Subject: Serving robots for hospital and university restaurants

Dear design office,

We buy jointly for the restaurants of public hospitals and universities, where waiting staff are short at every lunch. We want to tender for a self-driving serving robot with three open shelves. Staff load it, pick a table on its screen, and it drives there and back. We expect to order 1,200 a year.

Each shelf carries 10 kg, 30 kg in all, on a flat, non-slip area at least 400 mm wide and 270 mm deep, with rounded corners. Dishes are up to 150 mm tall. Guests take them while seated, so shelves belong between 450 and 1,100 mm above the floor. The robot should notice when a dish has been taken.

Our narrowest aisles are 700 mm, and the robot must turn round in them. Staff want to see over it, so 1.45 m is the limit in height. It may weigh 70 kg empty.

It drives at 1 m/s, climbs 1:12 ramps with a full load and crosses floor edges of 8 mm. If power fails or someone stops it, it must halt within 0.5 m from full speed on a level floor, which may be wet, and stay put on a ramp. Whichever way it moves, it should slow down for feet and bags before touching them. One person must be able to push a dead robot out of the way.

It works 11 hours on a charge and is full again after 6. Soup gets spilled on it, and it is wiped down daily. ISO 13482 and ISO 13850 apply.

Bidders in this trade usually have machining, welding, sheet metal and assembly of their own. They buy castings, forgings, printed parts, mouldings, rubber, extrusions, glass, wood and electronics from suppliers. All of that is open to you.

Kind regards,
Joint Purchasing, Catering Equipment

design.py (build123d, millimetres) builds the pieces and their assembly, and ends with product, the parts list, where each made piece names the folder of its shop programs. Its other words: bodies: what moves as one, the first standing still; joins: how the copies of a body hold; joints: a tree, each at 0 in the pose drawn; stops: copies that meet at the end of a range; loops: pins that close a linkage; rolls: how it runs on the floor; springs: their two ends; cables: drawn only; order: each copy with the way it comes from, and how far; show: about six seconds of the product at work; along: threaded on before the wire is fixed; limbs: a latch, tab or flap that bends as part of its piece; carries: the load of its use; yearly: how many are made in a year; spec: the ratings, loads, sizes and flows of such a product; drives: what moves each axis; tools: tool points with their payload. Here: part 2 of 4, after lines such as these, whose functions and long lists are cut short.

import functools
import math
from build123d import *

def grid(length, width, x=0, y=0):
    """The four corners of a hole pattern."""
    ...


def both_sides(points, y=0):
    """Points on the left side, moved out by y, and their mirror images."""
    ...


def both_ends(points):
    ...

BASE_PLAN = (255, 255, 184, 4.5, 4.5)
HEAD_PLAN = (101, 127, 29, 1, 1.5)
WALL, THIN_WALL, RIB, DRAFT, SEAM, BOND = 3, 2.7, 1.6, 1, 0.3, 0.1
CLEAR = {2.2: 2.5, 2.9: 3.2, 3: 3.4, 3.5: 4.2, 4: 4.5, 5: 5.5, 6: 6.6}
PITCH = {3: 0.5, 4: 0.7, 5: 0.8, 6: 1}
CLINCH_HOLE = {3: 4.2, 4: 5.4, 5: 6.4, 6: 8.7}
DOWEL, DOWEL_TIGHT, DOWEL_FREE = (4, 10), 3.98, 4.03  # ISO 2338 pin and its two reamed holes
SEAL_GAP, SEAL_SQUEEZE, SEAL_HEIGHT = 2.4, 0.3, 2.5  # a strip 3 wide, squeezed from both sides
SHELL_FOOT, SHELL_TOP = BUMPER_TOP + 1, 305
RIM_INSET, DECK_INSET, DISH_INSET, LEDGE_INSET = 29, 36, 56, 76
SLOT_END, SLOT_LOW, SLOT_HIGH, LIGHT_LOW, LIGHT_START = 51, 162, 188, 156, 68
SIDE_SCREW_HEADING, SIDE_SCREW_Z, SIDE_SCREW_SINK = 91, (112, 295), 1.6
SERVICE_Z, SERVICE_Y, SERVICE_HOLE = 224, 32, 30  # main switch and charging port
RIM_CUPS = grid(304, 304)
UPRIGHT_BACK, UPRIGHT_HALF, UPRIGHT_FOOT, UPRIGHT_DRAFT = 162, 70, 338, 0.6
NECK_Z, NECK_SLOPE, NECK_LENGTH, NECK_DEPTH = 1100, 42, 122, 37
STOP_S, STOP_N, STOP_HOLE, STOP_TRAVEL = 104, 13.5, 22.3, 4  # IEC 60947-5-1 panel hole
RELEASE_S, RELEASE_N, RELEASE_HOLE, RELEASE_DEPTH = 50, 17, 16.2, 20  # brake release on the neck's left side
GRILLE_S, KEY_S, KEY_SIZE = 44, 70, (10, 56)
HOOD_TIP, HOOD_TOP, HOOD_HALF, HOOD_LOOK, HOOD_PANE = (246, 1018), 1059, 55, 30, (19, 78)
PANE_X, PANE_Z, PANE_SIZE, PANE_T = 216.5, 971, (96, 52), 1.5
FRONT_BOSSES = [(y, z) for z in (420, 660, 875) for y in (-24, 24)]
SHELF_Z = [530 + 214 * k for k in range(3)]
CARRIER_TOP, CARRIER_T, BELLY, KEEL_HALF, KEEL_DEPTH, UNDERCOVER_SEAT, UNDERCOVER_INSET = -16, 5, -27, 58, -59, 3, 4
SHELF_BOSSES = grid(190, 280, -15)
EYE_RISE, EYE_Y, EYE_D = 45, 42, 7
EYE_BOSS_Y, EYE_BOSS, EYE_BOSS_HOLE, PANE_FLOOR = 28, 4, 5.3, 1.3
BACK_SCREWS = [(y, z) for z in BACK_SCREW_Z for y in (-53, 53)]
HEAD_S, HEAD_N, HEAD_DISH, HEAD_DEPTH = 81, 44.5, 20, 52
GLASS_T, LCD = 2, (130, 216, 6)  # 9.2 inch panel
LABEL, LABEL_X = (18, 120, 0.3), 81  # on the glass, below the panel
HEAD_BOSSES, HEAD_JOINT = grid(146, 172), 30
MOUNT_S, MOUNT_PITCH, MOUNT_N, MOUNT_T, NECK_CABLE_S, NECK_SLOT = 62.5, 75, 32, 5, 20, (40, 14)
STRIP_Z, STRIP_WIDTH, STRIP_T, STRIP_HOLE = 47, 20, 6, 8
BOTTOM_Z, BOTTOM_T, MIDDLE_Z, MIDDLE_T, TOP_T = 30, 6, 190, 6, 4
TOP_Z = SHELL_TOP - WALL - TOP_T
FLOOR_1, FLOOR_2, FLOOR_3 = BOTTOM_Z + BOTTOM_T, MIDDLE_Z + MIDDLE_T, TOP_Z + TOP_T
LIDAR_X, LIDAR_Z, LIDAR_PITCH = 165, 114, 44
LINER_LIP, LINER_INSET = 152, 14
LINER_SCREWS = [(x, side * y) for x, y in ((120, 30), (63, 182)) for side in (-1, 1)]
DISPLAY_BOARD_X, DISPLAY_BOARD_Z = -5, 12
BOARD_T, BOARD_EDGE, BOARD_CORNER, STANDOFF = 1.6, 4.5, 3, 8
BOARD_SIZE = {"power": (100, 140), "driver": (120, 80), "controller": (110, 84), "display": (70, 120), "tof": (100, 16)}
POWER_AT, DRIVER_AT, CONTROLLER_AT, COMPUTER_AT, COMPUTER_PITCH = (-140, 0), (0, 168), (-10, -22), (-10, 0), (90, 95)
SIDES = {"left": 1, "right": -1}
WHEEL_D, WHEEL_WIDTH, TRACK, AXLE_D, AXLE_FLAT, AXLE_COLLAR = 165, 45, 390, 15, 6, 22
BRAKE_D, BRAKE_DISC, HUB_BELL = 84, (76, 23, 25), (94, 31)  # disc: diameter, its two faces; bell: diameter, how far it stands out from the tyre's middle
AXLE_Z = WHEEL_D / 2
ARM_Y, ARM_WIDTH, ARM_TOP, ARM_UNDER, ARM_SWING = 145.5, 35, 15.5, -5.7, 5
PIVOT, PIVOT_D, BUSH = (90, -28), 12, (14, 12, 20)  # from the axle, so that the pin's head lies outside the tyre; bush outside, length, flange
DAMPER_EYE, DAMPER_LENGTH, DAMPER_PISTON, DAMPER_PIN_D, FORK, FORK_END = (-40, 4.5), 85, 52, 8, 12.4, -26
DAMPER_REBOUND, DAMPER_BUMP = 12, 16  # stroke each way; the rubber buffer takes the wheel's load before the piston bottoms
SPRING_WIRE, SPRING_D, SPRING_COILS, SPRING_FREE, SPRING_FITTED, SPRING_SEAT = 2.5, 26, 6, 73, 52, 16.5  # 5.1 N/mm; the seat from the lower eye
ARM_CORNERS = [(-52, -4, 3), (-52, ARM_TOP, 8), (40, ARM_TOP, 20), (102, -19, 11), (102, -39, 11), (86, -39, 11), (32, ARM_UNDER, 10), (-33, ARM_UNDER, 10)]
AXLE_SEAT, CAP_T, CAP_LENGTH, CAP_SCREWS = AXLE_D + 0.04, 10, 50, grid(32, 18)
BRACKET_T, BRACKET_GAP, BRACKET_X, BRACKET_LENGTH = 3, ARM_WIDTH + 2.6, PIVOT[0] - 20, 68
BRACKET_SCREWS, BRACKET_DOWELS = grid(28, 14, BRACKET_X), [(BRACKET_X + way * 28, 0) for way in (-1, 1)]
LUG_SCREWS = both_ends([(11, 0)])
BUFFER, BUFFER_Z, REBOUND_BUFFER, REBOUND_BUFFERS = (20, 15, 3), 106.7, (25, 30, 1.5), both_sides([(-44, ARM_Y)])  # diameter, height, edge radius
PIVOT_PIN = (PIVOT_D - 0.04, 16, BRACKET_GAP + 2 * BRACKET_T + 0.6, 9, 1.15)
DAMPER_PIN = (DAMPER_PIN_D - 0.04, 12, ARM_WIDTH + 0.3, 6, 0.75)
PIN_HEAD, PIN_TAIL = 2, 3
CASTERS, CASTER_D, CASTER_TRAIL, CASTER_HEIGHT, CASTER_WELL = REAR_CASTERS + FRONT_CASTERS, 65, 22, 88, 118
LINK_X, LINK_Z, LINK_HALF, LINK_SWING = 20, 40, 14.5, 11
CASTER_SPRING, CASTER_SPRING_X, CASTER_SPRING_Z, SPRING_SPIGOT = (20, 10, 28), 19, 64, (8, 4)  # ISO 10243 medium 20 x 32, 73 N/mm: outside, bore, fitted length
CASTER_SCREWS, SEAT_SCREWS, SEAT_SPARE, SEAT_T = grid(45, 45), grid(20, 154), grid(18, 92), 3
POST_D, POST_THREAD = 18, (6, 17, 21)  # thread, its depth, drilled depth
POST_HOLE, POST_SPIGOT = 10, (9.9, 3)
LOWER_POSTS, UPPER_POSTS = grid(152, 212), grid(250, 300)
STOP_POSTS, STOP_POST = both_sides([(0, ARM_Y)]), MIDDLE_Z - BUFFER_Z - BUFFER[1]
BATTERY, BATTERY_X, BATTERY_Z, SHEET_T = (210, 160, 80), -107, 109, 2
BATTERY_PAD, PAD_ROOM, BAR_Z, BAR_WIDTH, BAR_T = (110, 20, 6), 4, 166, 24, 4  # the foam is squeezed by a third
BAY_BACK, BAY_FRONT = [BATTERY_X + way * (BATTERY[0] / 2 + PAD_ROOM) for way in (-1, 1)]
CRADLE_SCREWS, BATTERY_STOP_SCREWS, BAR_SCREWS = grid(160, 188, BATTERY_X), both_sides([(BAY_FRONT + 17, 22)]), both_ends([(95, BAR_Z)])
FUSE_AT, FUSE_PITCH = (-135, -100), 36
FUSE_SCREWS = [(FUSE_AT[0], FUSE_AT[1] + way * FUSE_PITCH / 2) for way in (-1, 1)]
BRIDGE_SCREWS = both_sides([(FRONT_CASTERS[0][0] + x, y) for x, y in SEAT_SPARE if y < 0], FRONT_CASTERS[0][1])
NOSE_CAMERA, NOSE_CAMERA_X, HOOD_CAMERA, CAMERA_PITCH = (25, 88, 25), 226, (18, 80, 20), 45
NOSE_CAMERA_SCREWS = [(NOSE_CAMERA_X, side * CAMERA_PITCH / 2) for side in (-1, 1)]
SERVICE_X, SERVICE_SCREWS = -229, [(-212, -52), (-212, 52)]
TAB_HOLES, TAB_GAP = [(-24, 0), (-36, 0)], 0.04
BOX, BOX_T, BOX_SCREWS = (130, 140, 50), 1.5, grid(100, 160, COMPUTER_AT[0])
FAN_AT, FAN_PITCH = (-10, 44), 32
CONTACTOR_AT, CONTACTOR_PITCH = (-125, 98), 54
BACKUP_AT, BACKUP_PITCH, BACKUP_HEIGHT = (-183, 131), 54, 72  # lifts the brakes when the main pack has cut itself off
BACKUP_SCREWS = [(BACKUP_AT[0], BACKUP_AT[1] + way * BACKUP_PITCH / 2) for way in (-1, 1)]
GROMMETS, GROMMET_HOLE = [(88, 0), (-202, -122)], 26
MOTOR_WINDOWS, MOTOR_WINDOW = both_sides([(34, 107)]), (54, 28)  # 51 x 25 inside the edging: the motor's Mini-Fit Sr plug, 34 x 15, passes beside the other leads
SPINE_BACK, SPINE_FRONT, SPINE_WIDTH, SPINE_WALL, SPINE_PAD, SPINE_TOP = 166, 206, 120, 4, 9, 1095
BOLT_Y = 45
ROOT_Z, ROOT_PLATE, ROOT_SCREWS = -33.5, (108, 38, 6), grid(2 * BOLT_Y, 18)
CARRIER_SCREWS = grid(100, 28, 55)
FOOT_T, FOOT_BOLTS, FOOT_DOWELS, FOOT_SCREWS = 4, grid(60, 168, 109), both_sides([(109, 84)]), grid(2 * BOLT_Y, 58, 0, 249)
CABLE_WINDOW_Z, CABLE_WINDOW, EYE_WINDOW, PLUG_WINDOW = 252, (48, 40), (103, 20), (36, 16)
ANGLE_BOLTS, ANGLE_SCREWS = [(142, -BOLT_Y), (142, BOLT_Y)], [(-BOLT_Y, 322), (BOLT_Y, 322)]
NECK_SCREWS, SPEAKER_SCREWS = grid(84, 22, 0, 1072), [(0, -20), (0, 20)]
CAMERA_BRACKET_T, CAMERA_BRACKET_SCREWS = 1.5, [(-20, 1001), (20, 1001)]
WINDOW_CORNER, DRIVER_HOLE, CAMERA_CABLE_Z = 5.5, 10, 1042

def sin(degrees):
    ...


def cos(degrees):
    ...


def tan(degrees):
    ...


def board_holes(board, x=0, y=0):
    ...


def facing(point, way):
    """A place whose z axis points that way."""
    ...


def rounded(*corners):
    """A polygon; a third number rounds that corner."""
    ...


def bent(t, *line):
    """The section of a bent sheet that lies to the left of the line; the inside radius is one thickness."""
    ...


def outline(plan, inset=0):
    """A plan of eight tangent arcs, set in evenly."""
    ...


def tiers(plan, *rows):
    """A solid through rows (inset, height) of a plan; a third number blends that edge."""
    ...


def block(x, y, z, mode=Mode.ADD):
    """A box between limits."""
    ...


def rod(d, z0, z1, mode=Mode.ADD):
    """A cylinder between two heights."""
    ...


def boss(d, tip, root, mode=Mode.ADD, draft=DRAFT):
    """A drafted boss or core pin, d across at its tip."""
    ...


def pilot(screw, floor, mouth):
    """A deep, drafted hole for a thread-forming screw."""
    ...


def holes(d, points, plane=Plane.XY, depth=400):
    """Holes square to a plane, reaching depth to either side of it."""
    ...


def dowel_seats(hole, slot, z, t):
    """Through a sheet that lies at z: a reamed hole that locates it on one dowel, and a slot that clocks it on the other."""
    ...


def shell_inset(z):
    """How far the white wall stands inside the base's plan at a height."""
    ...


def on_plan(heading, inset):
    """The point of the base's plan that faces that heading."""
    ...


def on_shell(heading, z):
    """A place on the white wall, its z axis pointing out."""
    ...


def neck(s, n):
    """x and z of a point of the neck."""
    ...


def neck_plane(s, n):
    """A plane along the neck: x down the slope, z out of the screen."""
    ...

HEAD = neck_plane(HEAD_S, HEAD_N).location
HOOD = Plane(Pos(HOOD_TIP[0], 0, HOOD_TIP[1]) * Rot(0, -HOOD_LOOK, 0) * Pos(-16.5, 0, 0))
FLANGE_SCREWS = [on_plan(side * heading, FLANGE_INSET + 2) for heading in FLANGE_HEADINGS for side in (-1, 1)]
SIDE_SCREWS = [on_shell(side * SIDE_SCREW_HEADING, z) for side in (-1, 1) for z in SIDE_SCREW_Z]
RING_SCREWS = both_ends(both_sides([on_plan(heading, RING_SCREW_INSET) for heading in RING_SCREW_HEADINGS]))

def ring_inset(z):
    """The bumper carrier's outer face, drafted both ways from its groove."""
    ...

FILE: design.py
def make_head_bezel():
    ledge = HEAD_DEPTH - GLASS_T
    with BuildPart() as bezel:
        add(tiers(HEAD_PLAN, (0, HEAD_DISH), (0.8, HEAD_DEPTH, 1.5)))
        add(tiers(HEAD_PLAN, (THIN_WALL, HEAD_DISH - 1), (THIN_WALL + 0.7, ledge - THIN_WALL, 1)), mode=Mode.SUBTRACT)
        add(tiers(HEAD_PLAN, (3.3, ledge), (3.2, HEAD_DEPTH + 1)), mode=Mode.SUBTRACT)
        with BuildSketch():
            RectangleRounded(LCD[0] + 2, LCD[1] + 2, 2)
        extrude(amount=HEAD_DEPTH, mode=Mode.SUBTRACT)
        with Locations(*HEAD_BOSSES):
            boss(7, HEAD_JOINT, ledge - 1, draft=0.6)
            pilot(3.5, ledge - THIN_WALL, HEAD_JOINT)
    return bezel.part


# ---------------------------------------------------------------- Chassis


def at_seats(points):
    return [(cx + x, cy + y) for cx, cy in CASTERS for x, y in points]


TABS = [Pos(*on_plan(side * SIDE_SCREW_HEADING, 0)) * Rot(0, 0, side * SIDE_SCREW_HEADING) for side in SIDES.values()]
TAB_SCREWS = [tuple((tab * Pos(*p)).position)[:2] for tab in TABS for p in TAB_HOLES]
LUG_BOLTS = both_sides([(DAMPER_EYE[0] + x, y) for x, y in LUG_SCREWS], ARM_Y)
CONTACTOR_SCREWS = [(CONTACTOR_AT[0] + way * CONTACTOR_PITCH / 2, CONTACTOR_AT[1]) for way in (-1, 1)]
PLATE_STANDOFFS = board_holes("power", *POWER_AT) + both_sides(board_holes("driver", *DRIVER_AT)) + grid(*COMPUTER_PITCH, *COMPUTER_AT)


def make_bottom_plate():
    with BuildPart() as plate:
        with BuildSketch():
            add(outline(BASE_PLAN, 11))
            with Locations(*CASTERS):
                Circle(CASTER_WELL / 2, mode=Mode.SUBTRACT)
            with Locations(*both_sides([(0, TRACK / 2 + 24)])):
                RectangleRounded(WHEEL_D + 3, 100, 8, mode=Mode.SUBTRACT)
                RectangleRounded(CAP_LENGTH + 6, 222, 8, mode=Mode.SUBTRACT)  # cap, axle and leads drop out here
        extrude(amount=BOTTOM_T)
        holes(POST_HOLE, LOWER_POSTS)
        holes(CLEAR[6], at_seats(SEAT_SCREWS))
        holes(6, both_sides(BRACKET_SCREWS, ARM_Y) + REBOUND_BUFFERS)
        holes(DOWEL_TIGHT, both_sides(BRACKET_DOWELS, ARM_Y))
        holes(4, RING_SCREWS)
    return plate.part


def make_middle_plate():
    with BuildPart() as plate:
        with BuildSketch():
            add(outline(BASE_PLAN, 16))
            with Locations(*MOTOR_WINDOWS):
                RectangleRounded(*MOTOR_WINDOW, WINDOW_CORNER, mode=Mode.SUBTRACT)
        extrude(amount=MIDDLE_T)
        holes(GROMMET_HOLE, GROMMETS)
        holes(POST_HOLE, LOWER_POSTS + UPPER_POSTS + STOP_POSTS)
        holes(6, FOOT_BOLTS)
        holes(DOWEL_TIGHT, FOOT_DOWELS)
        holes(5, CRADLE_SCREWS + BATTERY_STOP_SCREWS + LUG_BOLTS)
        holes(4, LINER_SCREWS + SERVICE_SCREWS + BOX_SCREWS + CONTACTOR_SCREWS + FUSE_SCREWS + BACKUP_SCREWS)
        holes(CLEAR[4], TAB_SCREWS)
        holes(CLINCH_HOLE[3], PLATE_STANDOFFS)  # for self-clinching M3 standoffs
    return plate.part


def spine_plan(gap):
    with BuildSketch() as plan:
        with Locations(((SPINE_BACK + SPINE_FRONT) / 2, 0)):
            RectangleRounded(SPINE_FRONT - SPINE_BACK + 2 * gap, SPINE_WIDTH + 2 * gap, 2 + gap)
    return plan.face()


def make_top_plate():
    """Also roofs the boards against spills."""
    with BuildPart() as plate:
        with BuildSketch():
            add(outline(BASE_PLAN, RIM_INSET))
            add(spine_plan(SEAL_GAP), mode=Mode.SUBTRACT)
        extrude(amount=TOP_T)
        holes(POST_HOLE, UPPER_POSTS)
        holes(CLINCH_HOLE[6], ANGLE_BOLTS)
        holes(4, both_ends(FLANGE_SCREWS) + RIM_CUPS)
    return plate.part


def blind_thread(thread, depth, drilled):
    """A tapped hole from z = 0 downward."""
    rod(thread, -depth, 0, Mode.SUBTRACT)
    rod(thread - PITCH[thread], -drilled, 0, Mode.SUBTRACT)


def post(length, below=POST_SPIGOT[1]):
    """A pillar of that length between shoulders; its spigots locate it in the plates."""
    d, above = POST_SPIGOT
    with BuildPart() as piece:
        rod(POST_D, 0, length)
        rod(d, -below, length + above)
        rims = piece.edges().filter_by(GeomType.CIRCLE).sort_by(Axis.Z)
        chamfer([rims[0], rims[-1]], 0.5)
        with Locations(Pos(0, 0, length + above), Pos(0, 0, -below) * Rot(180, 0, 0)):
            blind_thread(*POST_THREAD)
    return piece.part


def make_lower_post():
    return post(MIDDLE_Z - FLOOR_1)


def make_upper_post():
    return post(TOP_Z - FLOOR_2)


def make_stop_post():
    return post(STOP_POST, 0)


def hat(t, half, height, brim):
    """A top-hat section: inside half width and height, and how far the feet reach."""
    return bent(t, (-brim, 0), (-half, 0), (-half, height), (half, height), (half, 0), (brim, 0))


def make_caster_seat():
    with BuildPart() as seat:
        with BuildSketch(Plane.YZ):
            add(hat(SEAT_T, CASTER_WELL / 2 + 1, CASTER_HEIGHT - FLOOR_1, 90))
        extrude(amount=40, both=True)
        with BuildSketch():
            half = [(20, -86, 14), (20, -46, 6), (32, -32, 6), (32, 32, 6), (20, 46, 6), (20, 86, 14)]
            add(rounded(*half, *[(-x, -y, r) for x, y, r in half]))
        extrude(amount=CASTER_HEIGHT, mode=Mode.INTERSECT)
        holes(CLEAR[6], CASTER_SCREWS + SEAT_SCREWS)
        holes(CLINCH_HOLE[4], SEAT_SPARE)
    return seat.part


def make_battery_cradle():
    """Hangs under the middle plate; the pack slides in from behind, between two ears for its clamping bar."""
    half, mouth = BATTERY[1] / 2 + 1, BAY_BACK + 12
    with BuildPart() as cradle:
        with BuildSketch(Plane((mouth, 0, MIDDLE_Z), (0, -1, 0), (1, 0, 0))):
            add(hat(SHEET_T, half, MIDDLE_Z - BATTERY_Z, 102))
        extrude(amount=BAY_FRONT - PAD_ROOM - mouth)
        with BuildSketch(Plane.XY.offset(BAR_Z)):
            add(bent(SHEET_T, (BAY_BACK, BAR_SCREWS[0][0] + 9), (BAY_BACK, half), (mouth, half)))
            mirror(about=Plane.XZ)
        extrude(amount=BAR_WIDTH / 2, both=True)
        holes(POST_D + 4, LOWER_POSTS)
        holes(CLEAR[5], CRADLE_SCREWS)
        holes(CLINCH_HOLE[5], BAR_SCREWS, Plane.YZ)
    return cradle.part


def make_battery_stop():
    """Closes the bay's front; a pack that is turned round meets it with its plug and won't go home."""
    with BuildPart() as stop:
        with BuildSketch(Plane.XZ):
            add(bent(BRACKET_T, (BAY_FRONT + 26, MIDDLE_Z), (BAY_FRONT, MIDDLE_Z), (BAY_FRONT, BATTERY_Z + 3)))
        extrude(amount=BATTERY_PAD[0] / 2, both=True)
        holes(CLEAR[5], BATTERY_STOP_SCREWS)
    return stop.part


def make_battery_bar():
    """Clamps the pack endwise between two foam pads."""
    with BuildPart() as bar:
        with BuildSketch():
            RectangleRounded(2 * BAR_SCREWS[0][0] + 18, BAR_WIDTH, 4)
        extrude(amount=BAR_T)
        holes(CLEAR[5], [(y, 0) for y, _ in BAR_SCREWS])
    return bar.part


def make_sensor_bridge():
    """Carries lidar and nose camera, clear of the shell."""
    foot = CASTER_HEIGHT + SEAT_T
    with BuildPart() as bridge:
        with BuildSketch(Plane.YZ.offset(LIDAR_X)):
            with Locations((0, foot)):
                add(hat(SHEET_T, 50, LIDAR_Z - SHEET_T - foot, 72))
        extrude(amount=32, both=True)
        with BuildSketch(Plane.XY.offset(LIDAR_Z)):
            add(rounded((LIDAR_X, -35), (NOSE_CAMERA_X + 8, -35, 4), (NOSE_CAMERA_X + 8, 35, 4), (LIDAR_X, 35)))
        extrude(amount=-SHEET_T)
        holes(CLEAR[4], BRIDGE_SCREWS)
        holes(CLEAR[3], grid(LIDAR_PITCH, LIDAR_PITCH, LIDAR_X) + NOSE_CAMERA_SCREWS)
    return bridge.part


def make_service_panel():
    with BuildPart() as panel:
        with BuildSketch(Plane.XZ):
            add(bent(SHEET_T, (SERVICE_X, SERVICE_Z + 18), (SERVICE_X, FLOOR_2), (SERVICE_X + 26, FLOOR_2)))
        extrude(amount=SERVICE_Y + 28, both=True)
        holes(CLEAR[4], SERVICE_SCREWS)
        holes(STOP_HOLE, [(-SERVICE_Y, SERVICE_Z), (SERVICE_Y, SERVICE_Z)], Plane.YZ)
    return panel.part


def shell_tab(root, screw):
    """An angle from the middle plate along the shell's inside to one of the side screws."""
    end = screw + math.copysign(5.5, screw - root)
    lean = shell_inset(screw + 1) - shell_inset(screw)
    line = [(-44, root), *[(lean * (screw - z) - shell_inset(screw) - WALL - TAB_GAP, z) for z in (root, end)]]
    with BuildPart() as tab:
        with BuildSketch(Plane.XZ):
            add(bent(SHEET_T, *(line if end > root else line[::-1])))
        extrude(amount=7, both=True)
        holes(CLEAR[4], TAB_HOLES, Plane.XY.offset(root), 3)
        with Locations(Pos(-BASE_PLAN[0], 0) * on_shell(0, screw)):
            rod(CLINCH_HOLE[3], -8, 0, Mode.SUBTRACT)
    return tab.part


def make_lower_tab():
    return shell_tab(MIDDLE_Z, SIDE_SCREW_Z[0])


def make_upper_tab():
    return shell_tab(FLOOR_2, SIDE_SCREW_Z[1])


def make_control_box():
    length, width, height = BOX
    with BuildPart() as box:
        with BuildSketch(Plane.YZ.offset(COMPUTER_AT[0])):
            add(hat(BOX_T, width / 2 - BOX_T, height - BOX_T, width / 2 + 17))
        extrude(amount=length / 2, both=True)
        with BuildSketch(Plane.XZ):
            with Locations((COMPUTER_AT[0], height / 2)):
                with GridLocations(10, 0, 11, 1):
                    SlotOverall(26, 4, rotation=90)
        extrude(amount=width, both=True, mode=Mode.SUBTRACT)
        holes(CLEAR[4], BOX_SCREWS)
        holes(36, [FAN_AT])
        holes(CLINCH_HOLE[3], grid(FAN_PITCH, FAN_PITCH, *FAN_AT) + board_holes("controller", *CONTROLLER_AT))  # for self-clinching M3 nuts and standoffs
    return box.part


# ---------------------------------------------------------------- Suspension


def make_swing_arm():
    """Lies in XY about the axle; the motor's flatted axle sits in the open seat, its collar against the arm's side."""
    with BuildPart() as arm:
        with BuildSketch():
            add(rounded(*ARM_CORNERS))
            with Locations((0, -10)):
                SlotCenterToCenter(20, AXLE_SEAT, rotation=90, mode=Mode.SUBTRACT)
        extrude(amount=ARM_WIDTH / 2, both=True)
        holes(BUSH[0], [PIVOT])
        holes(DAMPER_PIN_D, [DAMPER_EYE])
        chamfer([e for e in arm.edges().filter_by(GeomType.CIRCLE) if e.is_closed], 0.4)
        with BuildSketch(Plane.XZ):
            with Locations((FORK_END - 25, 0)):
                SlotOverall(50, FORK)
        extrude(amount=20, both=True, mode=Mode.SUBTRACT)
        holes(6, CAP_SCREWS, Plane.XZ)
    return arm.part


def make_axle_cap():
    """Bears on the axle's flat, its screws at 6 N m."""
    with BuildPart() as cap:
        with BuildSketch():
            RectangleRounded(CAP_LENGTH, ARM_WIDTH + 2, 5)
        extrude(amount=CAP_T)
        holes(CLEAR[6], CAP_SCREWS)
    return cap.part


def make_pivot_bracket():
    x, z, half = PIVOT[0], AXLE_Z + PIVOT[1] - FLOOR_1, BRACKET_GAP / 2 + BRACKET_T
    with BuildPart() as bracket:
        with BuildSketch(Plane.YZ):
            add(bent(BRACKET_T, (-half, 40), (-half, 0), (half, 0), (half, 40)))
        extrude(amount=150, both=True)
        with BuildSketch(Plane.XZ):
            back, front = BRACKET_X - BRACKET_LENGTH / 2, BRACKET_X + BRACKET_LENGTH / 2
            add(rounded((back, 0), (front, 0), (front, z + 12, 11), (back, z + 12, 11)))
        extrude(amount=30, both=True, mode=Mode.INTERSECT)
        holes(PIVOT_D, [(x, z)], Plane.XZ)
        holes(CLEAR[6], BRACKET_SCREWS)
        dowel_seats(hole=BRACKET_DOWELS[1], slot=BRACKET_DOWELS[0], z=0, t=BRACKET_T)
    return bracket.part


def make_damper_lug():
    """A fork under the middle plate, its cheeks reamed in line."""
    eye, half = AXLE_Z + DAMPER_EYE[1] + DAMPER_LENGTH - MIDDLE_Z, ARM_WIDTH / 2
    with BuildPart() as lug:
        with BuildSketch(Plane.YZ):
            add(bent(BRACKET_T, (half, eye - 12), (half, 0), (-half, 0), (-half, eye - 12)))
        extrude(amount=18, both=True)
        fillet(lug.edges().filter_by(Axis.Y).group_by(Axis.Z)[0], 8)
        holes(DAMPER_PIN_D, [(0, eye)], Plane.XZ)
        holes(CLEAR[5], LUG_SCREWS)
    return lug.part


def headed_pin(d, head, grip, groove, width):
    with BuildPart() as pin:
        rod(head, -PIN_HEAD, 0)
        rod(d, 0, grip)
        rod(groove, grip, grip + width)
        rod(d, grip + width, grip + width + PIN_TAIL)
        chamfer(pin.edges().sort_by(Axis.Z)[-1], 0.8)
    return pin.part


def make_pivot_pin():
    return headed_pin(*PIVOT_PIN)


def make_damper_pin():
    return headed_pin(*DAMPER_PIN)


# ---------------------------------------------------------------- Spine and shelf frames

SPINE_BOLTS = FOOT_SCREWS + ANGLE_SCREWS + [(y, z + ROOT_Z + rise) for z in SHELF_Z for y, rise in ROOT_SCREWS]


def spine_section():
    """A tube whose walls thicken at the corners to take threads."""
    depth = SPINE_FRONT - SPINE_BACK
    wall, pad, side = depth / 2 - SPINE_WALL, depth / 2 - SPINE_PAD, SPINE_WIDTH / 2 - SPINE_WALL
    half = [(pad, -side, 1), (pad, -37, 2), (wall, -32, 2), (wall, 32, 2), (pad, 37, 2), (pad, side, 1)]
    with BuildSketch() as section:
        RectangleRounded(depth, SPINE_WIDTH, 2)
        add(rounded(*half, *[(-x, -y, r) for x, y, r in half]), mode=Mode.SUBTRACT)
    return section.face()


def make_spine():
    back, front = Plane.YZ.offset(SPINE_BACK), Plane.YZ.offset(SPINE_FRONT)
    through = SPINE_PAD + 1
    with BuildPart() as spine:
        with BuildSketch(Plane(((SPINE_BACK + SPINE_FRONT) / 2, 0, FLOOR_2))):
            add(spine_section())
        extrude(amount=SPINE_TOP - FLOOR_2)
        with BuildSketch(back):
            with Locations(*[(0, z + EYE_RISE) for z in SHELF_Z]):
                RectangleRounded(*EYE_WINDOW, WINDOW_CORNER)
            with Locations((0, CABLE_WINDOW_Z)):
                RectangleRounded(*CABLE_WINDOW, WINDOW_CORNER)
        extrude(amount=through, mode=Mode.SUBTRACT)
        with BuildSketch(front):
            with Locations((0, PANE_Z), (0, CAMERA_CABLE_Z)):
                RectangleRounded(*PLUG_WINDOW, WINDOW_CORNER)
        extrude(amount=-through, mode=Mode.SUBTRACT)
        holes(6, SPINE_BOLTS, back, through)
        holes(3, BACK_SCREWS, back, through)
        holes(DRIVER_HOLE, FRONT_BOSSES, back, through)
        holes(CLEAR[3.5], FRONT_BOSSES, front, through)
        holes(5, NECK_SCREWS, front, through)
        holes(3, CAMERA_BRACKET_SCREWS, front, through)
    return spine.part

def make_spine_foot():
    """A web on the spine's back, two gussets and two feet, bent from one blank."""
    rear, toe, half, low, high = 66, 152, 66, FLOOR_2 + 14, FLOOR_2 + 96
    with BuildPart() as foot:
        with BuildSketch(Plane.XY.offset(low)):
            add(bent(FOOT_T, (rear, -half), (SPINE_BACK, -half), (SPINE_BACK, half), (rear, half)))
        extrude(amount=high - low)
        with BuildSketch(Plane.YZ.offset(rear)):
            add(bent(FOOT_T, (half - FOOT_T, low), (half - FOOT_T, FLOOR_2), (half + 31, FLOOR_2)))
            mirror(about=Plane.YZ)
        extrude(amount=toe - rear, dir=(1, 0, 0))
        with BuildSketch(Plane.XZ):
            add(rounded((rear, low + 12), (toe - 14, high), (rear, high)))
        extrude(amount=100, both=True, mode=Mode.SUBTRACT)
        with BuildSketch(Plane.YZ):
            with Locations((0, CABLE_WINDOW_Z)):
                RectangleRounded(*CABLE_WINDOW, WINDOW_CORNER)
        extrude(amount=SPINE_FRONT, mode=Mode.SUBTRACT)
        holes(CLEAR[6], FOOT_BOLTS)
        dowel_seats(hole=FOOT_DOWELS[0], slot=FOOT_DOWELS[1], z=FLOOR_2, t=FOOT_T)
        holes(CLEAR[6], FOOT_SCREWS, Plane.YZ)
    return foot.part


def make_spine_angle():
    with BuildPart() as angle:
        with BuildSketch(Plane.XZ):
            add(bent(BRACKET_T, (SPINE_BACK - 36, FLOOR_3), (SPINE_BACK, FLOOR_3), (SPINE_BACK, FLOOR_3 + 31)))
        extrude(amount=BOLT_Y + 12, both=True)
        holes(CLEAR[6], ANGLE_BOLTS)
        holes(CLEAR[6], ANGLE_SCREWS, Plane.YZ)
    return angle.part


def make_neck_bracket():
    under = MOUNT_N - MOUNT_T
    knee = NECK_Z + (under - (SPINE_FRONT - UPRIGHT_BACK) * sin(NECK_SLOPE)) / cos(NECK_SLOPE)
    with BuildPart() as bracket:
        with BuildSketch(Plane.XZ):
            add(bent(MOUNT_T, neck(110, under), (SPINE_FRONT, knee), (SPINE_FRONT, SPINE_TOP - 43)))
        extrude(amount=50, both=True)
        holes(CLEAR[5], NECK_SCREWS, Plane.YZ)
        holes(4, grid(MOUNT_PITCH, MOUNT_PITCH), neck_plane(MOUNT_S, under), 5)  # VESA 75
        holes(CLEAR[3], SPEAKER_SCREWS, neck_plane(GRILLE_S, under), 5)
        with BuildSketch(neck_plane(NECK_CABLE_S, under)):
            SlotOverall(*NECK_SLOT, rotation=90)
        extrude(amount=MOUNT_T, mode=Mode.SUBTRACT)
    return bracket.part


def make_camera_bracket():
    seat = HOOD.offset(3 + HOOD_CAMERA[2])
    x, tip = SPINE_FRONT + CAMERA_BRACKET_T, seat.from_local_coords((HOOD_CAMERA[0] / 2, 0))
    with BuildPart() as bracket:
        with BuildSketch(Plane.XZ):
            add(bent(CAMERA_BRACKET_T, (x, CAMERA_BRACKET_SCREWS[0][1] - 6), (x, tip.Z - (tip.X - x) * tan(HOOD_LOOK)), (tip.X, tip.Z)))
        extrude(amount=30, both=True)
        holes(CLEAR[3], CAMERA_BRACKET_SCREWS, Plane.YZ)
        holes(CLEAR[3], both_sides([(0, CAMERA_PITCH / 2)]), seat, 3)
        with BuildSketch(seat):  # open notch for a right-angle USB-C plug, 12.35 x 6.5
            with Locations((5, 0)):
                RectangleRounded(20, 16, 2)
        extrude(amount=3, both=True, mode=Mode.SUBTRACT)
    return bracket.part


def make_shelf_root():
    with BuildPart() as root:
        with BuildSketch():
            RectangleRounded(*ROOT_PLATE[:2], 4)
        extrude(amount=ROOT_PLATE[2])
        holes(CLEAR[6], ROOT_SCREWS)
    return root.part


def make_shelf_arm():
    top, root, tip, half = CARRIER_TOP - CARRIER_T, SPINE_BACK - ROOT_PLATE[2], -30, 32
    with BuildPart() as arm:
        with BuildSketch(Plane.YZ.offset(tip)):
            add(bent(BRACKET_T, (half, top - 30), (half, top), (-half, top), (-half, top - 30)))
        extrude(amount=root - tip)
        with BuildSketch(Plane.XZ):
            add(rounded((tip, top), (tip, top - 15), (root, top - 25), (root, top)))
        extrude(amount=half, both=True, mode=Mode.INTERSECT)
        holes(CLEAR[5], CARRIER_SCREWS)
    return arm.part


def make_shelf_carrier():
    with BuildPart() as carrier:
        with BuildSketch():
            with Locations((-18, 0)):
                RectangleRounded(276, 404, 80)
            with Locations(*grid(114, 164, -5)):
                RectangleRounded(80, 76, 12, mode=Mode.SUBTRACT)
        extrude(amount=CARRIER_T)
        holes(CLINCH_HOLE[5], CARRIER_SCREWS)
        holes(CLEAR[3.5], SHELF_BOSSES)
    return carrier.part


# ---------------------------------------------------------------- Circuit boards


def bare_board(name):
    with BuildPart() as board:
        with BuildSketch():
            RectangleRounded(*BOARD_SIZE[name], BOARD_CORNER)
        extrude(amount=BOARD_T)
        holes(EYE_BOSS_HOLE if name == "tof" else CLEAR[2.9], board_holes(name))
    return board.part


def make_power_board():
    return bare_board("power")


def make_motor_driver():
    return bare_board("driver")


def make_controller_board():
    return bare_board("controller")


def make_display_board():
    return bare_board("display")


def make_tof_board():
    return bare_board("tof")


# ---------------------------------------------------------------- Bought parts

# Head diameter and height
HEADS = {
    "ISO4762": {6: (10, 6)},
    "ISO7380": {3: (5.7, 1.65), 4: (7.6, 2.2), 5: (9.5, 2.75), 6: (10.5, 3.3)},
    "FLANGED": {6: (10.5, 3.3)},
    "TAPPING": {2.2: (4.2, 1.8), 2.9: (5.5, 2.4), 3.5: (6.6, 2.9)},
}
KEYS = {"ISO4762": {6: 5}, "ISO7380": {3: 2, 4: 2.5, 5: 3, 6: 4}, "FLANGED": {6: 4}}


def make_screw(name):
    kind, size = name.split()
    d, length = map(float, size.lstrip("M").split("x"))
    across, high = HEADS[kind][d]
    with BuildPart() as screw:
        with BuildSketch(Plane.XZ):
            with BuildLine():
                tip = [(0.1 * d, -length), (d / 2, 0.8 * d - length)] if kind == "TAPPING" else [(0.4 * d, -length), (d / 2, 0.1 * d - length)]
                rim, crown = {"ISO4762": (0.9, 0.45), "ISO7380": (0.15, 0.24), "FLANGED": (0.4, 0.26), "TAPPING": (0.55, 0.34)}[kind]
                Polyline((crown * across, high), (0, high), (0, -length), *tip, (d / 2, 0), (across / 2, 0), (across / 2, rim * high))
                RadiusArc((crown * across, high), (across / 2, rim * high), across / 2)
            make_face()
        revolve()
        if kind == "FLANGED":
            rod(13.6, 0, 1.2)
        with BuildSketch(Plane.XY.offset(high)):
            if kind == "TAPPING":
                Rectangle(0.55 * across, 0.13 * across)
                Rectangle(0.13 * across, 0.55 * across)
            else:
                RegularPolygon(KEYS[kind][d] / 2, 6, major_radius=False)
        extrude(amount=-0.55 * high, mode=Mode.SUBTRACT)
    return screw.part


def make_ring(outside, bore, z0, z1):
    with BuildPart() as ring:
        rod(outside, z0, z1)
        holes(bore, [(0, 0)])
    return ring.part


def make_nut(thread, flats, high):
    with BuildPart() as nut:
        with BuildSketch():
            RegularPolygon(flats / 2, 6, major_radius=False)
            Circle(thread / 2, mode=Mode.SUBTRACT)
        extrude(amount=high)
    return nut.part


def make_standard_nut(name):
    """An ISO 10511 nylon-insert nut or a self-clinching nut."""
    kind, d = name.split()[0], int(name[-1])
    with BuildPart() as nut:
        if kind == "CLINCH":
            across, high = {3: (6.3, 1.5), 4: (7.9, 2), 5: (8.7, 2), 6: (11, 4)}[d]
            rod(across, 0, high)
            rod(CLINCH_HOLE[d], -0.9, 0)
        else:
            flats, body, high = {4: (7, 3.2, 5), 6: (10, 5.2, 7)}[d]
            add(make_nut(d, flats, body))
            rod(0.9 * flats, body, high)
        holes(d, [(0, 0)])
    return nut.part


def make_clip(groove, outside, thick):
    with BuildPart() as clip:
        with BuildSketch():
            Circle(outside / 2)
            Circle(groove / 2, mode=Mode.SUBTRACT)
            Rectangle(outside, 0.84 * groove, align=(Align.MIN, Align.CENTER), mode=Mode.SUBTRACT)
        extrude(amount=thick)
    return clip.part


def turned(*corners):
    """A body of revolution through (radius, height) corners."""
    with BuildPart() as body:
        with BuildSketch(Plane.XZ):
            add(rounded(*corners))
        revolve()
    return body.part


def make_motor_stator():
    """Axle with its collar, spider and 27-slot wound stack of a 6.5 inch hub motor; z points outboard"""
    shoulder = ARM_Y + ARM_WIDTH / 2 - TRACK / 2
    end = shoulder - ARM_WIDTH - 2
    with BuildPart() as stator:
        add(turned((0, end), (AXLE_D / 2 - 0.5, end), (AXLE_D / 2, end + 0.5), (AXLE_D / 2, -10), (10, -10), (10, -2), (36, -2), (36, -10), (52, -10), (52, 10), (36, 10), (36, 2), (10, 2), (10, 10), (AXLE_D / 2, 10), (AXLE_D / 2, 20.5), (0, 20.5)))
        rod(AXLE_COLLAR, shoulder, -25)
        with BuildSketch():
            with PolarLocations(48, 27):
                Rectangle(10, 2.5)
        extrude(amount=10, both=True, mode=Mode.SUBTRACT)
        block((AXLE_FLAT, AXLE_COLLAR), (-AXLE_COLLAR, AXLE_COLLAR), (end, shoulder + 2), Mode.SUBTRACT)
        rod(9.6, end, end + 20, Mode.SUBTRACT)
    return stator.part


def make_motor_rotor():
    """Rim with its magnets, the outer bearing seat and the bell over the brake"""
    r, top = HUB_BELL[0] / 2, HUB_BELL[1]
    seat = [(0, top - 3), (15, top - 3), (15, 21), (17.5, 21), (17.5, 10), (22, 10), (22, top - 3)]
    return turned(*seat, (r - 3, top - 3), (r - 3, 18), (56, 18), (56, 11), (52.6, 11), (52.6, -11), (56, -11), (56, -18), (64, -18), (64, 22), (r, 22), (r, top, 3), (0, top))


def make_motor_brake():
    """On the stator's face: springs clamp the disc between armature and end plate until the coil draws the armature back, as drawn"""
    r, (disc, low, high) = BRAKE_D / 2, BRAKE_DISC
    return turned((23.5, 10), (r, 10), (r, high + 2), (23.5, high + 2), (23.5, high + 0.1), (disc / 2 + 1, high + 0.1), (disc / 2 + 1, low - 0.1), (23.5, low - 0.1))


def make_motor_brake_disc():
    """The friction disc, splined to the rotor's bearing seat"""
    return make_ring(BRAKE_DISC[0], 44, *BRAKE_DISC[1:])


def make_motor_cover():
    return turned((8, -24), (24, -24), (30, -22), (64, -22), (64, -18), (22, -18), (22, -10), (17.5, -10), (17.5, -21), (15, -21), (15, -22), (8, -22))


def make_motor_encoder():
    """Hall and encoder board on the stator's face"""
    return make_ring(82, 46, -11.6, -10)


def make_tyre():
    r, half = WHEEL_D / 2, WHEEL_WIDTH / 2
    grooves = [p for z in (-9, 0, 9) for p in ((r, z - 1.2), (r - 2, z - 0.8), (r - 2, z + 0.8), (r, z + 1.2))]
    return turned((64, -half), (r, -half, 8), *grooves, (r, half, 8), (64, half))


def make_bush():
    outside, length, flange = BUSH
    return turned((PIVOT_D / 2 + 0.02, -1), (flange / 2, -1), (flange / 2, 0), (outside / 2 + 0.04, 0), (outside / 2 + 0.04, length - 1), (PIVOT_D / 2 + 0.02, length - 1))


def spring_seat(z, way):
    """A collar for one end of the coil-over's spring, with a spigot that points that way."""
    rod(SPRING_D + 2, z - way * 2.5, z)
    rod(SPRING_D - 2 * SPRING_WIRE - 0.6, z, z + way * 2)


def make_damper_body():
    """Built from the lower eye upward, like its rod"""
    low, high = DAMPER_PISTON - DAMPER_REBOUND, DAMPER_PISTON + 6 + DAMPER_BUMP
    with BuildPart() as body:
        add(turned((3.05, low - 5), (8, low - 5), (8, high + 2), (6, high + 4), (6, DAMPER_LENGTH), (0, DAMPER_LENGTH), (0, high), (3.05, high)))
        spring_seat(SPRING_SEAT + SPRING_FITTED, -1)
        rod(12.1, low, high, Mode.SUBTRACT)
        with Locations(facing((0, 0, DAMPER_LENGTH), (0, 1, 0))):
            Cylinder(8, ARM_WIDTH - 2 * BRACKET_T - 0.6)
        holes(DAMPER_PIN_D + 0.05, [(0, DAMPER_LENGTH)], Plane.XZ)
    return body.part


def make_damper_rod():
    with BuildPart() as piston:
        Cylinder(7.5, FORK - 2, rotation=(90, 0, 0))
        chamfer(piston.edges().filter_by(GeomType.CIRCLE), 1.5)
        rod(6, 0, DAMPER_PISTON)
        rod(12, DAMPER_PISTON, DAMPER_PISTON + 6)
        spring_seat(SPRING_SEAT, 1)
        holes(DAMPER_PIN_D + 0.05, [(0, 0)], Plane.XZ)
    return piston.part


def make_buffer(d, high, edge):
    return turned((0, -6), (3, -6), (3, 0), (d / 2, 0), (d / 2, high, edge), (0, high))


def make_caster_plate():
    with BuildPart() as plate:
        with BuildSketch(Plane.XY.offset(CASTER_HEIGHT)):
            RectangleRounded(60, 60, 6)
        extrude(amount=-3)
        rod(44, 79, CASTER_HEIGHT)
        rod(12, 74, 79)
        rod(18, 72, 74.8)
        holes(CLEAR[6], CASTER_SCREWS)
    return plate.part


def make_caster_fork():
    """Swivels under the plate; it carries the link's pin, the spring's front seat and both stops."""
    wall, inside, (spigot, reach) = CASTER_SPRING_X + CASTER_SPRING[2], LINK_HALF + 0.3, SPRING_SPIGOT
    bump = LINK_X + (CASTER_SPRING_X + reach - LINK_X) * cos(LINK_SWING) + (CASTER_SPRING_Z + spigot / 2 - LINK_Z) * sin(LINK_SWING)
    with BuildPart() as fork:
        with BuildSketch(Plane.XZ):
            add(rounded((-10, 78), (wall + 3, 78, 4), (wall + 3, 50), (LINK_X + 6, LINK_Z - 8, 8), (LINK_X - 8, LINK_Z - 8, 8)))
        extrude(amount=inside + 2.5, both=True)
        block((-50, wall), (-inside, inside), (0, 74.9), Mode.SUBTRACT)
        rod(44, 74.9, 78.95)
        holes(12.1, [(0, 0)], Plane.XY.offset(77), 5)
        block((CASTER_SPRING_X - 8, CASTER_SPRING_X - 3), (-8, 8), (68, 75))
        with Locations(facing((LINK_X, 0, LINK_Z), (0, 1, 0))):
            rod(8, -inside, inside)
        with Locations(facing((0, 0, CASTER_SPRING_Z), (1, 0, 0))):
            rod(spigot, bump, wall)
    return fork.part


def make_caster_link():
    """A bell crank: the wheel between its cheeks, the spring on its web."""
    tail, axle = -CASTER_TRAIL - 8, CASTER_D / 2
    with BuildPart() as link:
        with BuildSketch(Plane.XZ):
            add(rounded((tail, axle - 9, 7), (tail, axle + 7, 7), (4, 50, 10), (CASTER_SPRING_X - 5, 73), (CASTER_SPRING_X, 73), (LINK_X + 8, LINK_Z + 5, 8), (LINK_X + 8, LINK_Z - 8, 7)))
        extrude(amount=LINK_HALF, both=True)
        block((-50, 50), (-12, 12), (0, CASTER_HEIGHT), Mode.SUBTRACT)
        block((CASTER_SPRING_X - 3, CASTER_SPRING_X), (-12, 12), (50, 73))
        holes(8.08, [(LINK_X, LINK_Z)], Plane.XZ)
        with Locations(facing((CASTER_SPRING_X, 0, CASTER_SPRING_Z), (1, 0, 0))):
            rod(SPRING_SPIGOT[0], 0, SPRING_SPIGOT[1])
        with Locations(facing((-CASTER_TRAIL, 0, axle), (0, 1, 0))):
            rod(8, -LINK_HALF, LINK_HALF)
            for side in SIDES.values():
                rod(12, side * LINK_HALF, side * (LINK_HALF + 1.2))
    return link.part


def make_caster_wheel():
    r = CASTER_D / 2
    return turned((4.04, -11.7), (11, -11.7), (12, -8), (22, -8), (24, -10.5), (r, -10.5, 5), (r, 10.5, 5), (24, 10.5), (22, 8), (12, 8), (11, 11.7), (4.04, 11.7))


def make_bumper_switch():
    """A pressure-sensitive ribbon round half of the bumper carrier"""
    with BuildPart() as strip:
        for thick, mode in ((STRIP_T, Mode.ADD), (0.02, Mode.SUBTRACT)):
            add(tiers(BASE_PLAN, *[(ring_inset(z) - thick, z) for z in (STRIP_Z - STRIP_WIDTH / 2, STRIP_Z + STRIP_WIDTH / 2)]), mode=mode)
        split(bisect_by=Plane.YZ.offset(0.5))
    return strip.part


def make_seal(outside, inside):
    """A soft strip between two plans, its joints bonded"""
    with BuildPart() as seal:
        extrude(outside, SEAL_HEIGHT)
        extrude(inside, SEAL_HEIGHT, mode=Mode.SUBTRACT)
    return seal.part


def make_dowel():
    with BuildPart() as dowel:
        rod(DOWEL[0], 0, DOWEL[1])
        chamfer(dowel.edges().filter_by(GeomType.CIRCLE), DOWEL[0] / 10)
    return dowel.part


def make_cable_tie():
    """Round a post and the three motor leads beside it"""
    with BuildPart() as tie:
        with BuildSketch():
            for grow, mode in ((1, Mode.ADD), (0, Mode.SUBTRACT)):
                with Locations((-3, 0)):
                    SlotCenterToCenter(6, POST_D + 2 * grow, mode=mode)
            with Locations((POST_D / 2 + 3, 0)):
                Rectangle(5, 6)
        extrude(amount=2.4, both=True)
    return tie.part


def make_tie_mount():
    """Hangs the mast's leads from the top of the spine"""
    with BuildPart() as mount:
        block((-4, 0), (-12.5, 12.5), (-12.5, 12.5))
        with BuildSketch():
            with Locations((-7, 0)):
                SlotOverall(28, 7, rotation=90)
                SlotOverall(26, 5, rotation=90, mode=Mode.SUBTRACT)
        extrude(amount=2.4, both=True)
    return mount.part


def make_battery_pad():
    with BuildPart() as pad:
        Box(*BATTERY_PAD, align=(Align.CENTER, Align.CENTER, Align.MIN))
    return pad.part


def make_battery():
    with BuildPart() as pack:
        with BuildSketch():
            RectangleRounded(*BATTERY[:2], 8)
        extrude(amount=BATTERY[2])
        fillet(pack.edges().filter_by(Plane.XY), 4)
        block((-BATTERY[0] / 2 - 14, -BATTERY[0] / 2), (-70, -30), (12, 36))  # keyed plug
        block((-BATTERY[0] / 2 - 16, -BATTERY[0] / 2), (-20, 60), (16, 36))  # pull strap
        block((-BATTERY[0] / 2 - 14, -BATTERY[0] / 2), (-18, 58), (16, 36), Mode.SUBTRACT)
    return pack.part


def make_fuse_holder():
    with BuildPart() as holder:
        block((-18, 18), (-9, 9), (0, 16))
        block((-6, 6), (-24, 24), (0, 4))
        holes(CLEAR[4], both_sides([(0, FUSE_PITCH / 2)]))
    return holder.part


def make_contactor():
    with BuildPart() as contactor:
        block((-19, 19), (-16, 16), (0, 36))
        block((-33, 33), (-8, 8), (0, 3))
        holes(CLEAR[4], [(-CONTACTOR_PITCH / 2, 0), (CONTACTOR_PITCH / 2, 0)])
    return contactor.part


def make_backup_battery():
    """Eight lithium cells in two layers, on a foot with two ears"""
    with BuildPart() as backup:
        block((-18, 18), (-18, 18), (0, BACKUP_HEIGHT))
        block((-8, 8), (-33, 33), (0, 3))
        holes(CLEAR[4], both_sides([(0, BACKUP_PITCH / 2)]))
    return backup.part


def make_main_switch():
    return turned((0, -32), (9.5, -32), (9.5, -12), (11, -12), (11, 0), (13.5, 0), (13.5, 6, 1), (9, 6), (9, 9, 1), (0, 9))


def make_charging_socket():
    with BuildPart() as socket:
        add(turned((0, -32), (9.5, -32), (9.5, -12), (11, -12), (11, 0), (13, 0), (13, 5, 1), (8, 5), (8, -6), (6.5, -6), (6.5, 3), (0, 3)))
        with PolarLocations(3.5, 3):
            rod(2.4, -6, 3, Mode.SUBTRACT)
    return socket.part


def make_grommet():
    r = GROMMET_HOLE / 2
    return turned((r - 2, -1.5), (r + 2, -1.5), (r + 2, 0), (r, 0), (r, MIDDLE_T), (r + 2, MIDDLE_T), (r + 2, MIDDLE_T + 1.5), (r - 2, MIDDLE_T + 1.5))


def make_edging(width, height, corner, wall):
    """A rubber edge strip round a cable window"""
    with BuildPart() as edging:
        for z, thick, lip in ((-1.5, 1.5, 2), (0, wall, 0), (wall, 1.5, 2)):
            with BuildSketch(Plane.XY.offset(z)):
                RectangleRounded(width + 2 * lip, height + 2 * lip, corner + lip)
                RectangleRounded(width - 3, height - 3, corner - 1.5, mode=Mode.SUBTRACT)
            extrude(amount=thick)
    return edging.part


def make_lidar():
    with BuildPart() as lidar:
        with BuildSketch():
            RectangleRounded(60, 60, 6)
        extrude(amount=42)
        add(turned((0, 42), (26, 42), (26, 50), (23, 72, 3), (0, 72)))
        holes(3, grid(LIDAR_PITCH, LIDAR_PITCH), depth=6)
    return lidar.part


def make_camera(size, way):
    """A stereo depth camera that looks that way; its two threads open upward at z = 0."""
    with BuildPart() as camera:
        block((-size[0] / 2, size[0] / 2), (-size[1] / 2, size[1] / 2), (-size[2], 0))
        fillet(camera.edges().filter_by(Axis((0, 0, 0), way)), 6)
        face = camera.faces().sort_by(Axis((0, 0, 0), way))[-1].center()
        with Locations(*[facing(face + Vector(0, y, 0), way) for y in (-27, -6, 12, 27)]):
            rod(9, -1, 0, Mode.SUBTRACT)
        holes(3, both_sides([(0, CAMERA_PITCH / 2)]), depth=6)
    return camera.part


def make_range_sensor():
    """Snap-in transducer with a bezel ring."""
    return turned((0, -24), (7, -24), (7.4, -6), (7.9, -3.6), (7.9, -3.3), (7.4, -3.3), (7.4, 0), (9, 0), (8.6, 1), (7, 1), (7, -0.5), (6, -0.5), (6, 0.6), (0, 0.6))


def make_light_strip():
    low, high = LINER_LIP + 1, SLOT_LOW - 1
    with BuildPart() as strip:
        for thick, mode in ((1.6, Mode.ADD), (0.02, Mode.SUBTRACT)):
            add(tiers(BASE_PLAN, *[(LINER_INSET + (z - LINER_LIP) * tan(DRAFT) - thick, z) for z in (low, high)]), mode=mode)
        split(bisect_by=Plane.YZ.offset(LIGHT_START))
    return strip.part


def make_computer():
    """4 x 4 inch single-board computer with its port blocks and heat sink"""
    with BuildPart() as computer:
        block((-51, 51), (-52, 52), (0, BOARD_T))
        block((34, 51), (-40, 40), (BOARD_T, 17))
        block((-51, -36), (-40, 40), (BOARD_T, 14))
        block((-30, 30), (-30, 45), (BOARD_T, 7))
        with Locations((0, 7.5, 17)):
            with GridLocations(0, 8, 1, 10):
                Box(60, 2, 20)
        holes(CLEAR[2.9], grid(*COMPUTER_PITCH))
    return computer.part


def make_fan():
    with BuildPart() as fan:
        with BuildSketch():
            RectangleRounded(40, 40, 3)
            Circle(18, mode=Mode.SUBTRACT)
            Circle(10)
            with PolarLocations(14, 7):
                Rectangle(10, 1.5, rotation=20)
        extrude(amount=10)
        holes(CLEAR[3], grid(FAN_PITCH, FAN_PITCH))
    return fan.part


def make_speaker():
    with BuildPart() as speaker:
        with BuildSketch():
            RectangleRounded(28, 62, 6)
        extrude(amount=-20)
        with BuildSketch(Plane.XY.offset(-20)):
            SlotOverall(54, 22, rotation=90)
        extrude(amount=2, mode=Mode.SUBTRACT)
        holes(3, SPEAKER_SCREWS, depth=6)
    return speaker.part


def make_power_key():
    with BuildPart() as key:
        with BuildSketch():
            SlotOverall(*KEY_SIZE[::-1], rotation=90)
        extrude(amount=THIN_WALL)
        with BuildSketch(Plane.XY.offset(THIN_WALL)):
            SlotOverall(KEY_SIZE[1] + 6, KEY_SIZE[0] + 6, rotation=90)
        extrude(amount=3)
    return key.part


def make_stop_body():
    """Yellow collar, M22 bush and two normally closed contacts."""
    return turned((0, -38), (10.4, -38), (10.4, -12), (11, -12), (11, 0), (18, 0), (18, 2), (28, 2), (28, 7, 2), (17.5, 9), (17.5, 5), (5.05, 5), (5.05, 0), (7.1, 0), (7.1, -2 - STOP_TRAVEL), (0, -2 - STOP_TRAVEL))


def make_stop_mushroom():
    return turned((0, -2), (7, -2), (7, 0), (5, 0), (5, 10), (16, 10), (16, 18, 3), (0, 20))


def make_release_button():
    """Flush push button with an M16 bush"""
    return turned((0, -RELEASE_DEPTH), (7, -RELEASE_DEPTH), (7, -12), (8, -12), (8, 0), (9, 0), (9, 1.5, 0.8), (6, 1.5), (6, 1), (0, 1))


def make_touch_display():
    with BuildPart() as display:
        extrude(outline(HEAD_PLAN, 4.3), GLASS_T)
        block((-LCD[0] / 2, LCD[0] / 2), (-LCD[1] / 2, LCD[1] / 2), (-LCD[2], 0))
    return display.part


def make_warning_label():
    with BuildPart() as label:
        with BuildSketch():
            RectangleRounded(*LABEL[:2], 3)
        extrude(amount=LABEL[2])
    return label.part


def make_antenna():
    with BuildPart() as antenna:
        block((-6, 6), (-22, 22), (0, 1))
    return antenna.part


def make_bowl(rim, foot, high):
    return turned((0, 0), (foot / 2, 0, 14), (rim / 2, high), (rim / 2 - 4, high), (foot / 2 - 3, 3, 11), (0, 3))


def make_dish(length, width, high, corner, wells):
    """A tray, or a dish with several wells in a row."""
    with BuildPart() as dish:
        for z, inset in ((0, 14), (high, 0)):
            with BuildSketch(Plane.XY.offset(z)):
                RectangleRounded(length - 2 * inset, width - 2 * inset, corner)
        loft()
        for k in range(wells):
            for z, inset in ((2.5, 16), (high, 5)):
                with BuildSketch(Plane((0, (k - (wells - 1) / 2) * width / wells, z))):
                    RectangleRounded(length - 2 * inset, width / wells - 2 * inset, corner - 3)
            loft(mode=Mode.SUBTRACT)
    return dish.part


# ---------------------------------------------------------------- Places

UP, DOWN, FORE, AFT, LEFT, RIGHT = (0, 0, 1), (0, 0, -1), (1, 0, 0), (-1, 0, 0), (0, 1, 0), (0, -1, 0)
FLIP, ENDS = Rot(180, 0, 0), [Rot(0, 0, 0), Rot(0, 0, 180)]
SCREEN_WAY = neck_plane(0, 0).z_dir
PIVOT_X, PIVOT_Z, DAMPER_X, DAMPER_Z = PIVOT[0], AXLE_Z + PIVOT[1], DAMPER_EYE[0], AXLE_Z + DAMPER_EYE[1]
MOTORS = [Plane((0, side * TRACK / 2, AXLE_Z), DOWN, (0, side, 0)).location for side in SIDES.values()]
DAMPERS = [Pos(DAMPER_X, side * ARM_Y, DAMPER_Z) for side in SIDES.values()]
CASTER_SPRINGS = [facing((x + CASTER_SPRING_X, y, CASTER_SPRING_Z), FORE) for x, y in CASTERS]
WHEEL_SPRINGS = [damper * Pos(0, 0, SPRING_SEAT) for damper in DAMPERS]
PIVOT_PINS = [facing((PIVOT_X, side * (ARM_Y + BRACKET_GAP / 2 + BRACKET_T), PIVOT_Z), (0, -side, 0)) for side in SIDES.values()]
DAMPER_PINS = [facing((DAMPER_X, side * (ARM_Y + ARM_WIDTH / 2), DAMPER_Z + rise), (0, -side, 0)) for rise in (0, DAMPER_LENGTH) for side in SIDES.values()]
MAIN_SWITCH, CHARGING_PORT = [facing((SERVICE_X, y, SERVICE_Z), AFT) for y in (-SERVICE_Y, SERVICE_Y)]
PORT_HEADING = 180 - math.degrees(math.asin(SERVICE_Y * sin(1) / on_plan(1, shell_inset(SERVICE_Z))[1]))
FLAP = on_shell(PORT_HEADING, SERVICE_Z)
BAY_ENDS = [Plane((x, 0, BAR_Z), LEFT, way).location for x, way in ((BAY_FRONT, AFT), (BAY_BACK, FORE))]
BOX_TOP = FLOOR_2 + BOX[2]
POWER = Pos(*POWER_AT, FLOOR_2 + STANDOFF)
DRIVERS = [Pos(x, y, FLOOR_2 + STANDOFF) * end for (x, y), end in zip(both_sides([DRIVER_AT]), ENDS)]
CONTROLLER = Pos(*CONTROLLER_AT, BOX_TOP - BOX_T + STANDOFF)
DISPLAY = HEAD * Pos(DISPLAY_BOARD_X, 0, DISPLAY_BOARD_Z)
EYES = [Plane((UPRIGHT_BACK + THIN_WALL + BOARD_T, 0, z + EYE_RISE), LEFT, AFT).location for z in SHELF_Z]
EYES.append(Plane((PANE_X - PANE_FLOOR - BOARD_T, 0, PANE_Z), RIGHT, FORE).location)
HOOD_SEAT = HOOD.offset(3 + HOOD_CAMERA[2]).location
ANTENNAS = [HEAD * Pos(-58, side * 42, THIN_WALL) for side in SIDES.values()]
MEAL_Z = SHELF_Z[1] + 2.5


def clip_on(pin, size):
    """A clip in a pin's groove, its mouth downward."""
    plane = Plane(pin)
    return Plane(plane.offset(size[2] + 0.025).origin, DOWN, plane.z_dir).location


def from_above(points, z, frame=Location()):
    return [frame * Pos(x, y, z) for x, y in points]


def from_below(points, z, frame=Location()):
    return [place * FLIP for place in from_above(points, z, frame)]


def from_way(points, x, way):
    return [facing((x, y, z), way) for y, z in points]


# What each set of screws holds: size and places; machine screws without a lock nut carry a locking patch
SCREWS = {
    **{f"caster {k}": ("ISO7380 M6x16", from_below(CASTER_SCREWS, CASTER_HEIGHT - 3, Pos(*at))) for k, at in enumerate(CASTERS, 1)},
    "seats": ("ISO7380 M6x20", from_below(at_seats(SEAT_SCREWS), BOTTOM_Z)),
    **{f"{name} cap": ("ISO4762 M6x25", from_below(CAP_SCREWS, AXLE_Z - AXLE_FLAT - CAP_T, Pos(0, side * ARM_Y))) for name, side in SIDES.items()},
    "pivot brackets": ("ISO7380 M6x10", from_above(both_sides(BRACKET_SCREWS, ARM_Y), FLOOR_1 + BRACKET_T)),
    "lower posts": ("FLANGED M6x16", from_below(LOWER_POSTS, BOTTOM_Z)),
    "bumper": ("ISO7380 M4x8", from_above(RING_SCREWS, FLOOR_1 + WALL)),
    "cradle": ("ISO7380 M5x8", from_below(CRADLE_SCREWS, MIDDLE_Z - SHEET_T)),
    "battery stop": ("ISO7380 M5x8", from_below(BATTERY_STOP_SCREWS, MIDDLE_Z - BRACKET_T)),
    "battery bar": ("ISO7380 M5x10", from_way(BAR_SCREWS, BAY_BACK - BAR_T, AFT)),
    "fuse": ("ISO7380 M4x8", from_above(FUSE_SCREWS, FLOOR_2 + 4)),
    "lidar": ("ISO7380 M3x6", from_below(grid(LIDAR_PITCH, LIDAR_PITCH, LIDAR_X), LIDAR_Z - SHEET_T)),
    "nose camera": ("ISO7380 M3x6", from_above(NOSE_CAMERA_SCREWS, LIDAR_Z)),
    "bridge": ("ISO7380 M4x8", from_above(BRIDGE_SCREWS, CASTER_HEIGHT + SEAT_T + SHEET_T)),
    "upper posts": ("FLANGED M6x16", from_below(UPPER_POSTS, MIDDLE_Z)),
    "stop posts": ("FLANGED M6x16", from_above(STOP_POSTS, FLOOR_2)),
    "liner": ("ISO7380 M4x8", from_below(LINER_SCREWS, MIDDLE_Z - THIN_WALL)),
    "service panel": ("ISO7380 M4x6", from_above(SERVICE_SCREWS, FLOOR_2 + SHEET_T)),
    "tabs": ("ISO7380 M4x16", from_below(TAB_SCREWS, MIDDLE_Z - SHEET_T)),
    "lugs": ("ISO7380 M5x8", from_below(LUG_BOLTS, MIDDLE_Z - BRACKET_T)),
    "middle plate": ("FLANGED M6x16", from_above(LOWER_POSTS, FLOOR_2)),
    "spine": ("ISO7380 M6x16", from_way(FOOT_SCREWS, SPINE_BACK - FOOT_T, AFT)),
    "foot": ("ISO7380 M6x10", from_above(FOOT_BOLTS, FLOOR_2 + FOOT_T)),
    "boards": ("ISO7380 M3x6", from_above(PLATE_STANDOFFS, FLOOR_2 + STANDOFF + BOARD_T)),

    "contactor": ("ISO7380 M4x8", from_above(CONTACTOR_SCREWS, FLOOR_2 + 3)),
    "backup battery": ("ISO7380 M4x8", from_above(BACKUP_SCREWS, FLOOR_2 + 3)),
    "fan": ("ISO7380 M3x16", from_above(grid(FAN_PITCH, FAN_PITCH, *FAN_AT), BOX_TOP + 10)),
    "controller": ("ISO7380 M3x6", from_above(board_holes("controller"), BOARD_T, CONTROLLER)),
    "control box": ("ISO7380 M4x6", from_above(BOX_SCREWS, FLOOR_2 + BOX_T)),
    "top plate": ("FLANGED M6x16", from_above(UPPER_POSTS, FLOOR_3)),
    "angle to spine": ("ISO7380 M6x16", from_way(ANGLE_SCREWS, SPINE_BACK - BRACKET_T, AFT)),
    "angle to plate": ("ISO7380 M6x12", from_above(ANGLE_BOLTS, FLOOR_3 + BRACKET_T)),
    "shell flanges": ("ISO7380 M4x8", from_above(both_ends(FLANGE_SCREWS), SHELL_TOP)),
    "shell sides": ("ISO7380 M3x6", [place * Pos(0, 0, -SIDE_SCREW_SINK) for place in SIDE_SCREWS]),
    "rim": ("ISO7380 M4x8", from_above(RIM_CUPS, FLOOR_3 + WALL)),
    "hood camera": ("ISO7380 M3x6", from_above(both_sides([(0, CAMERA_PITCH / 2)]), CAMERA_BRACKET_T, HOOD_SEAT)),
    "camera bracket": ("ISO7380 M3x6", from_way(CAMERA_BRACKET_SCREWS, SPINE_FRONT + CAMERA_BRACKET_T, FORE)),
    "speaker": ("ISO7380 M3x10", from_above(SPEAKER_SCREWS, 0, neck_plane(GRILLE_S, MOUNT_N).location)),
    "neck bracket": ("ISO7380 M5x16", from_way(NECK_SCREWS, SPINE_FRONT + MOUNT_T, FORE)),
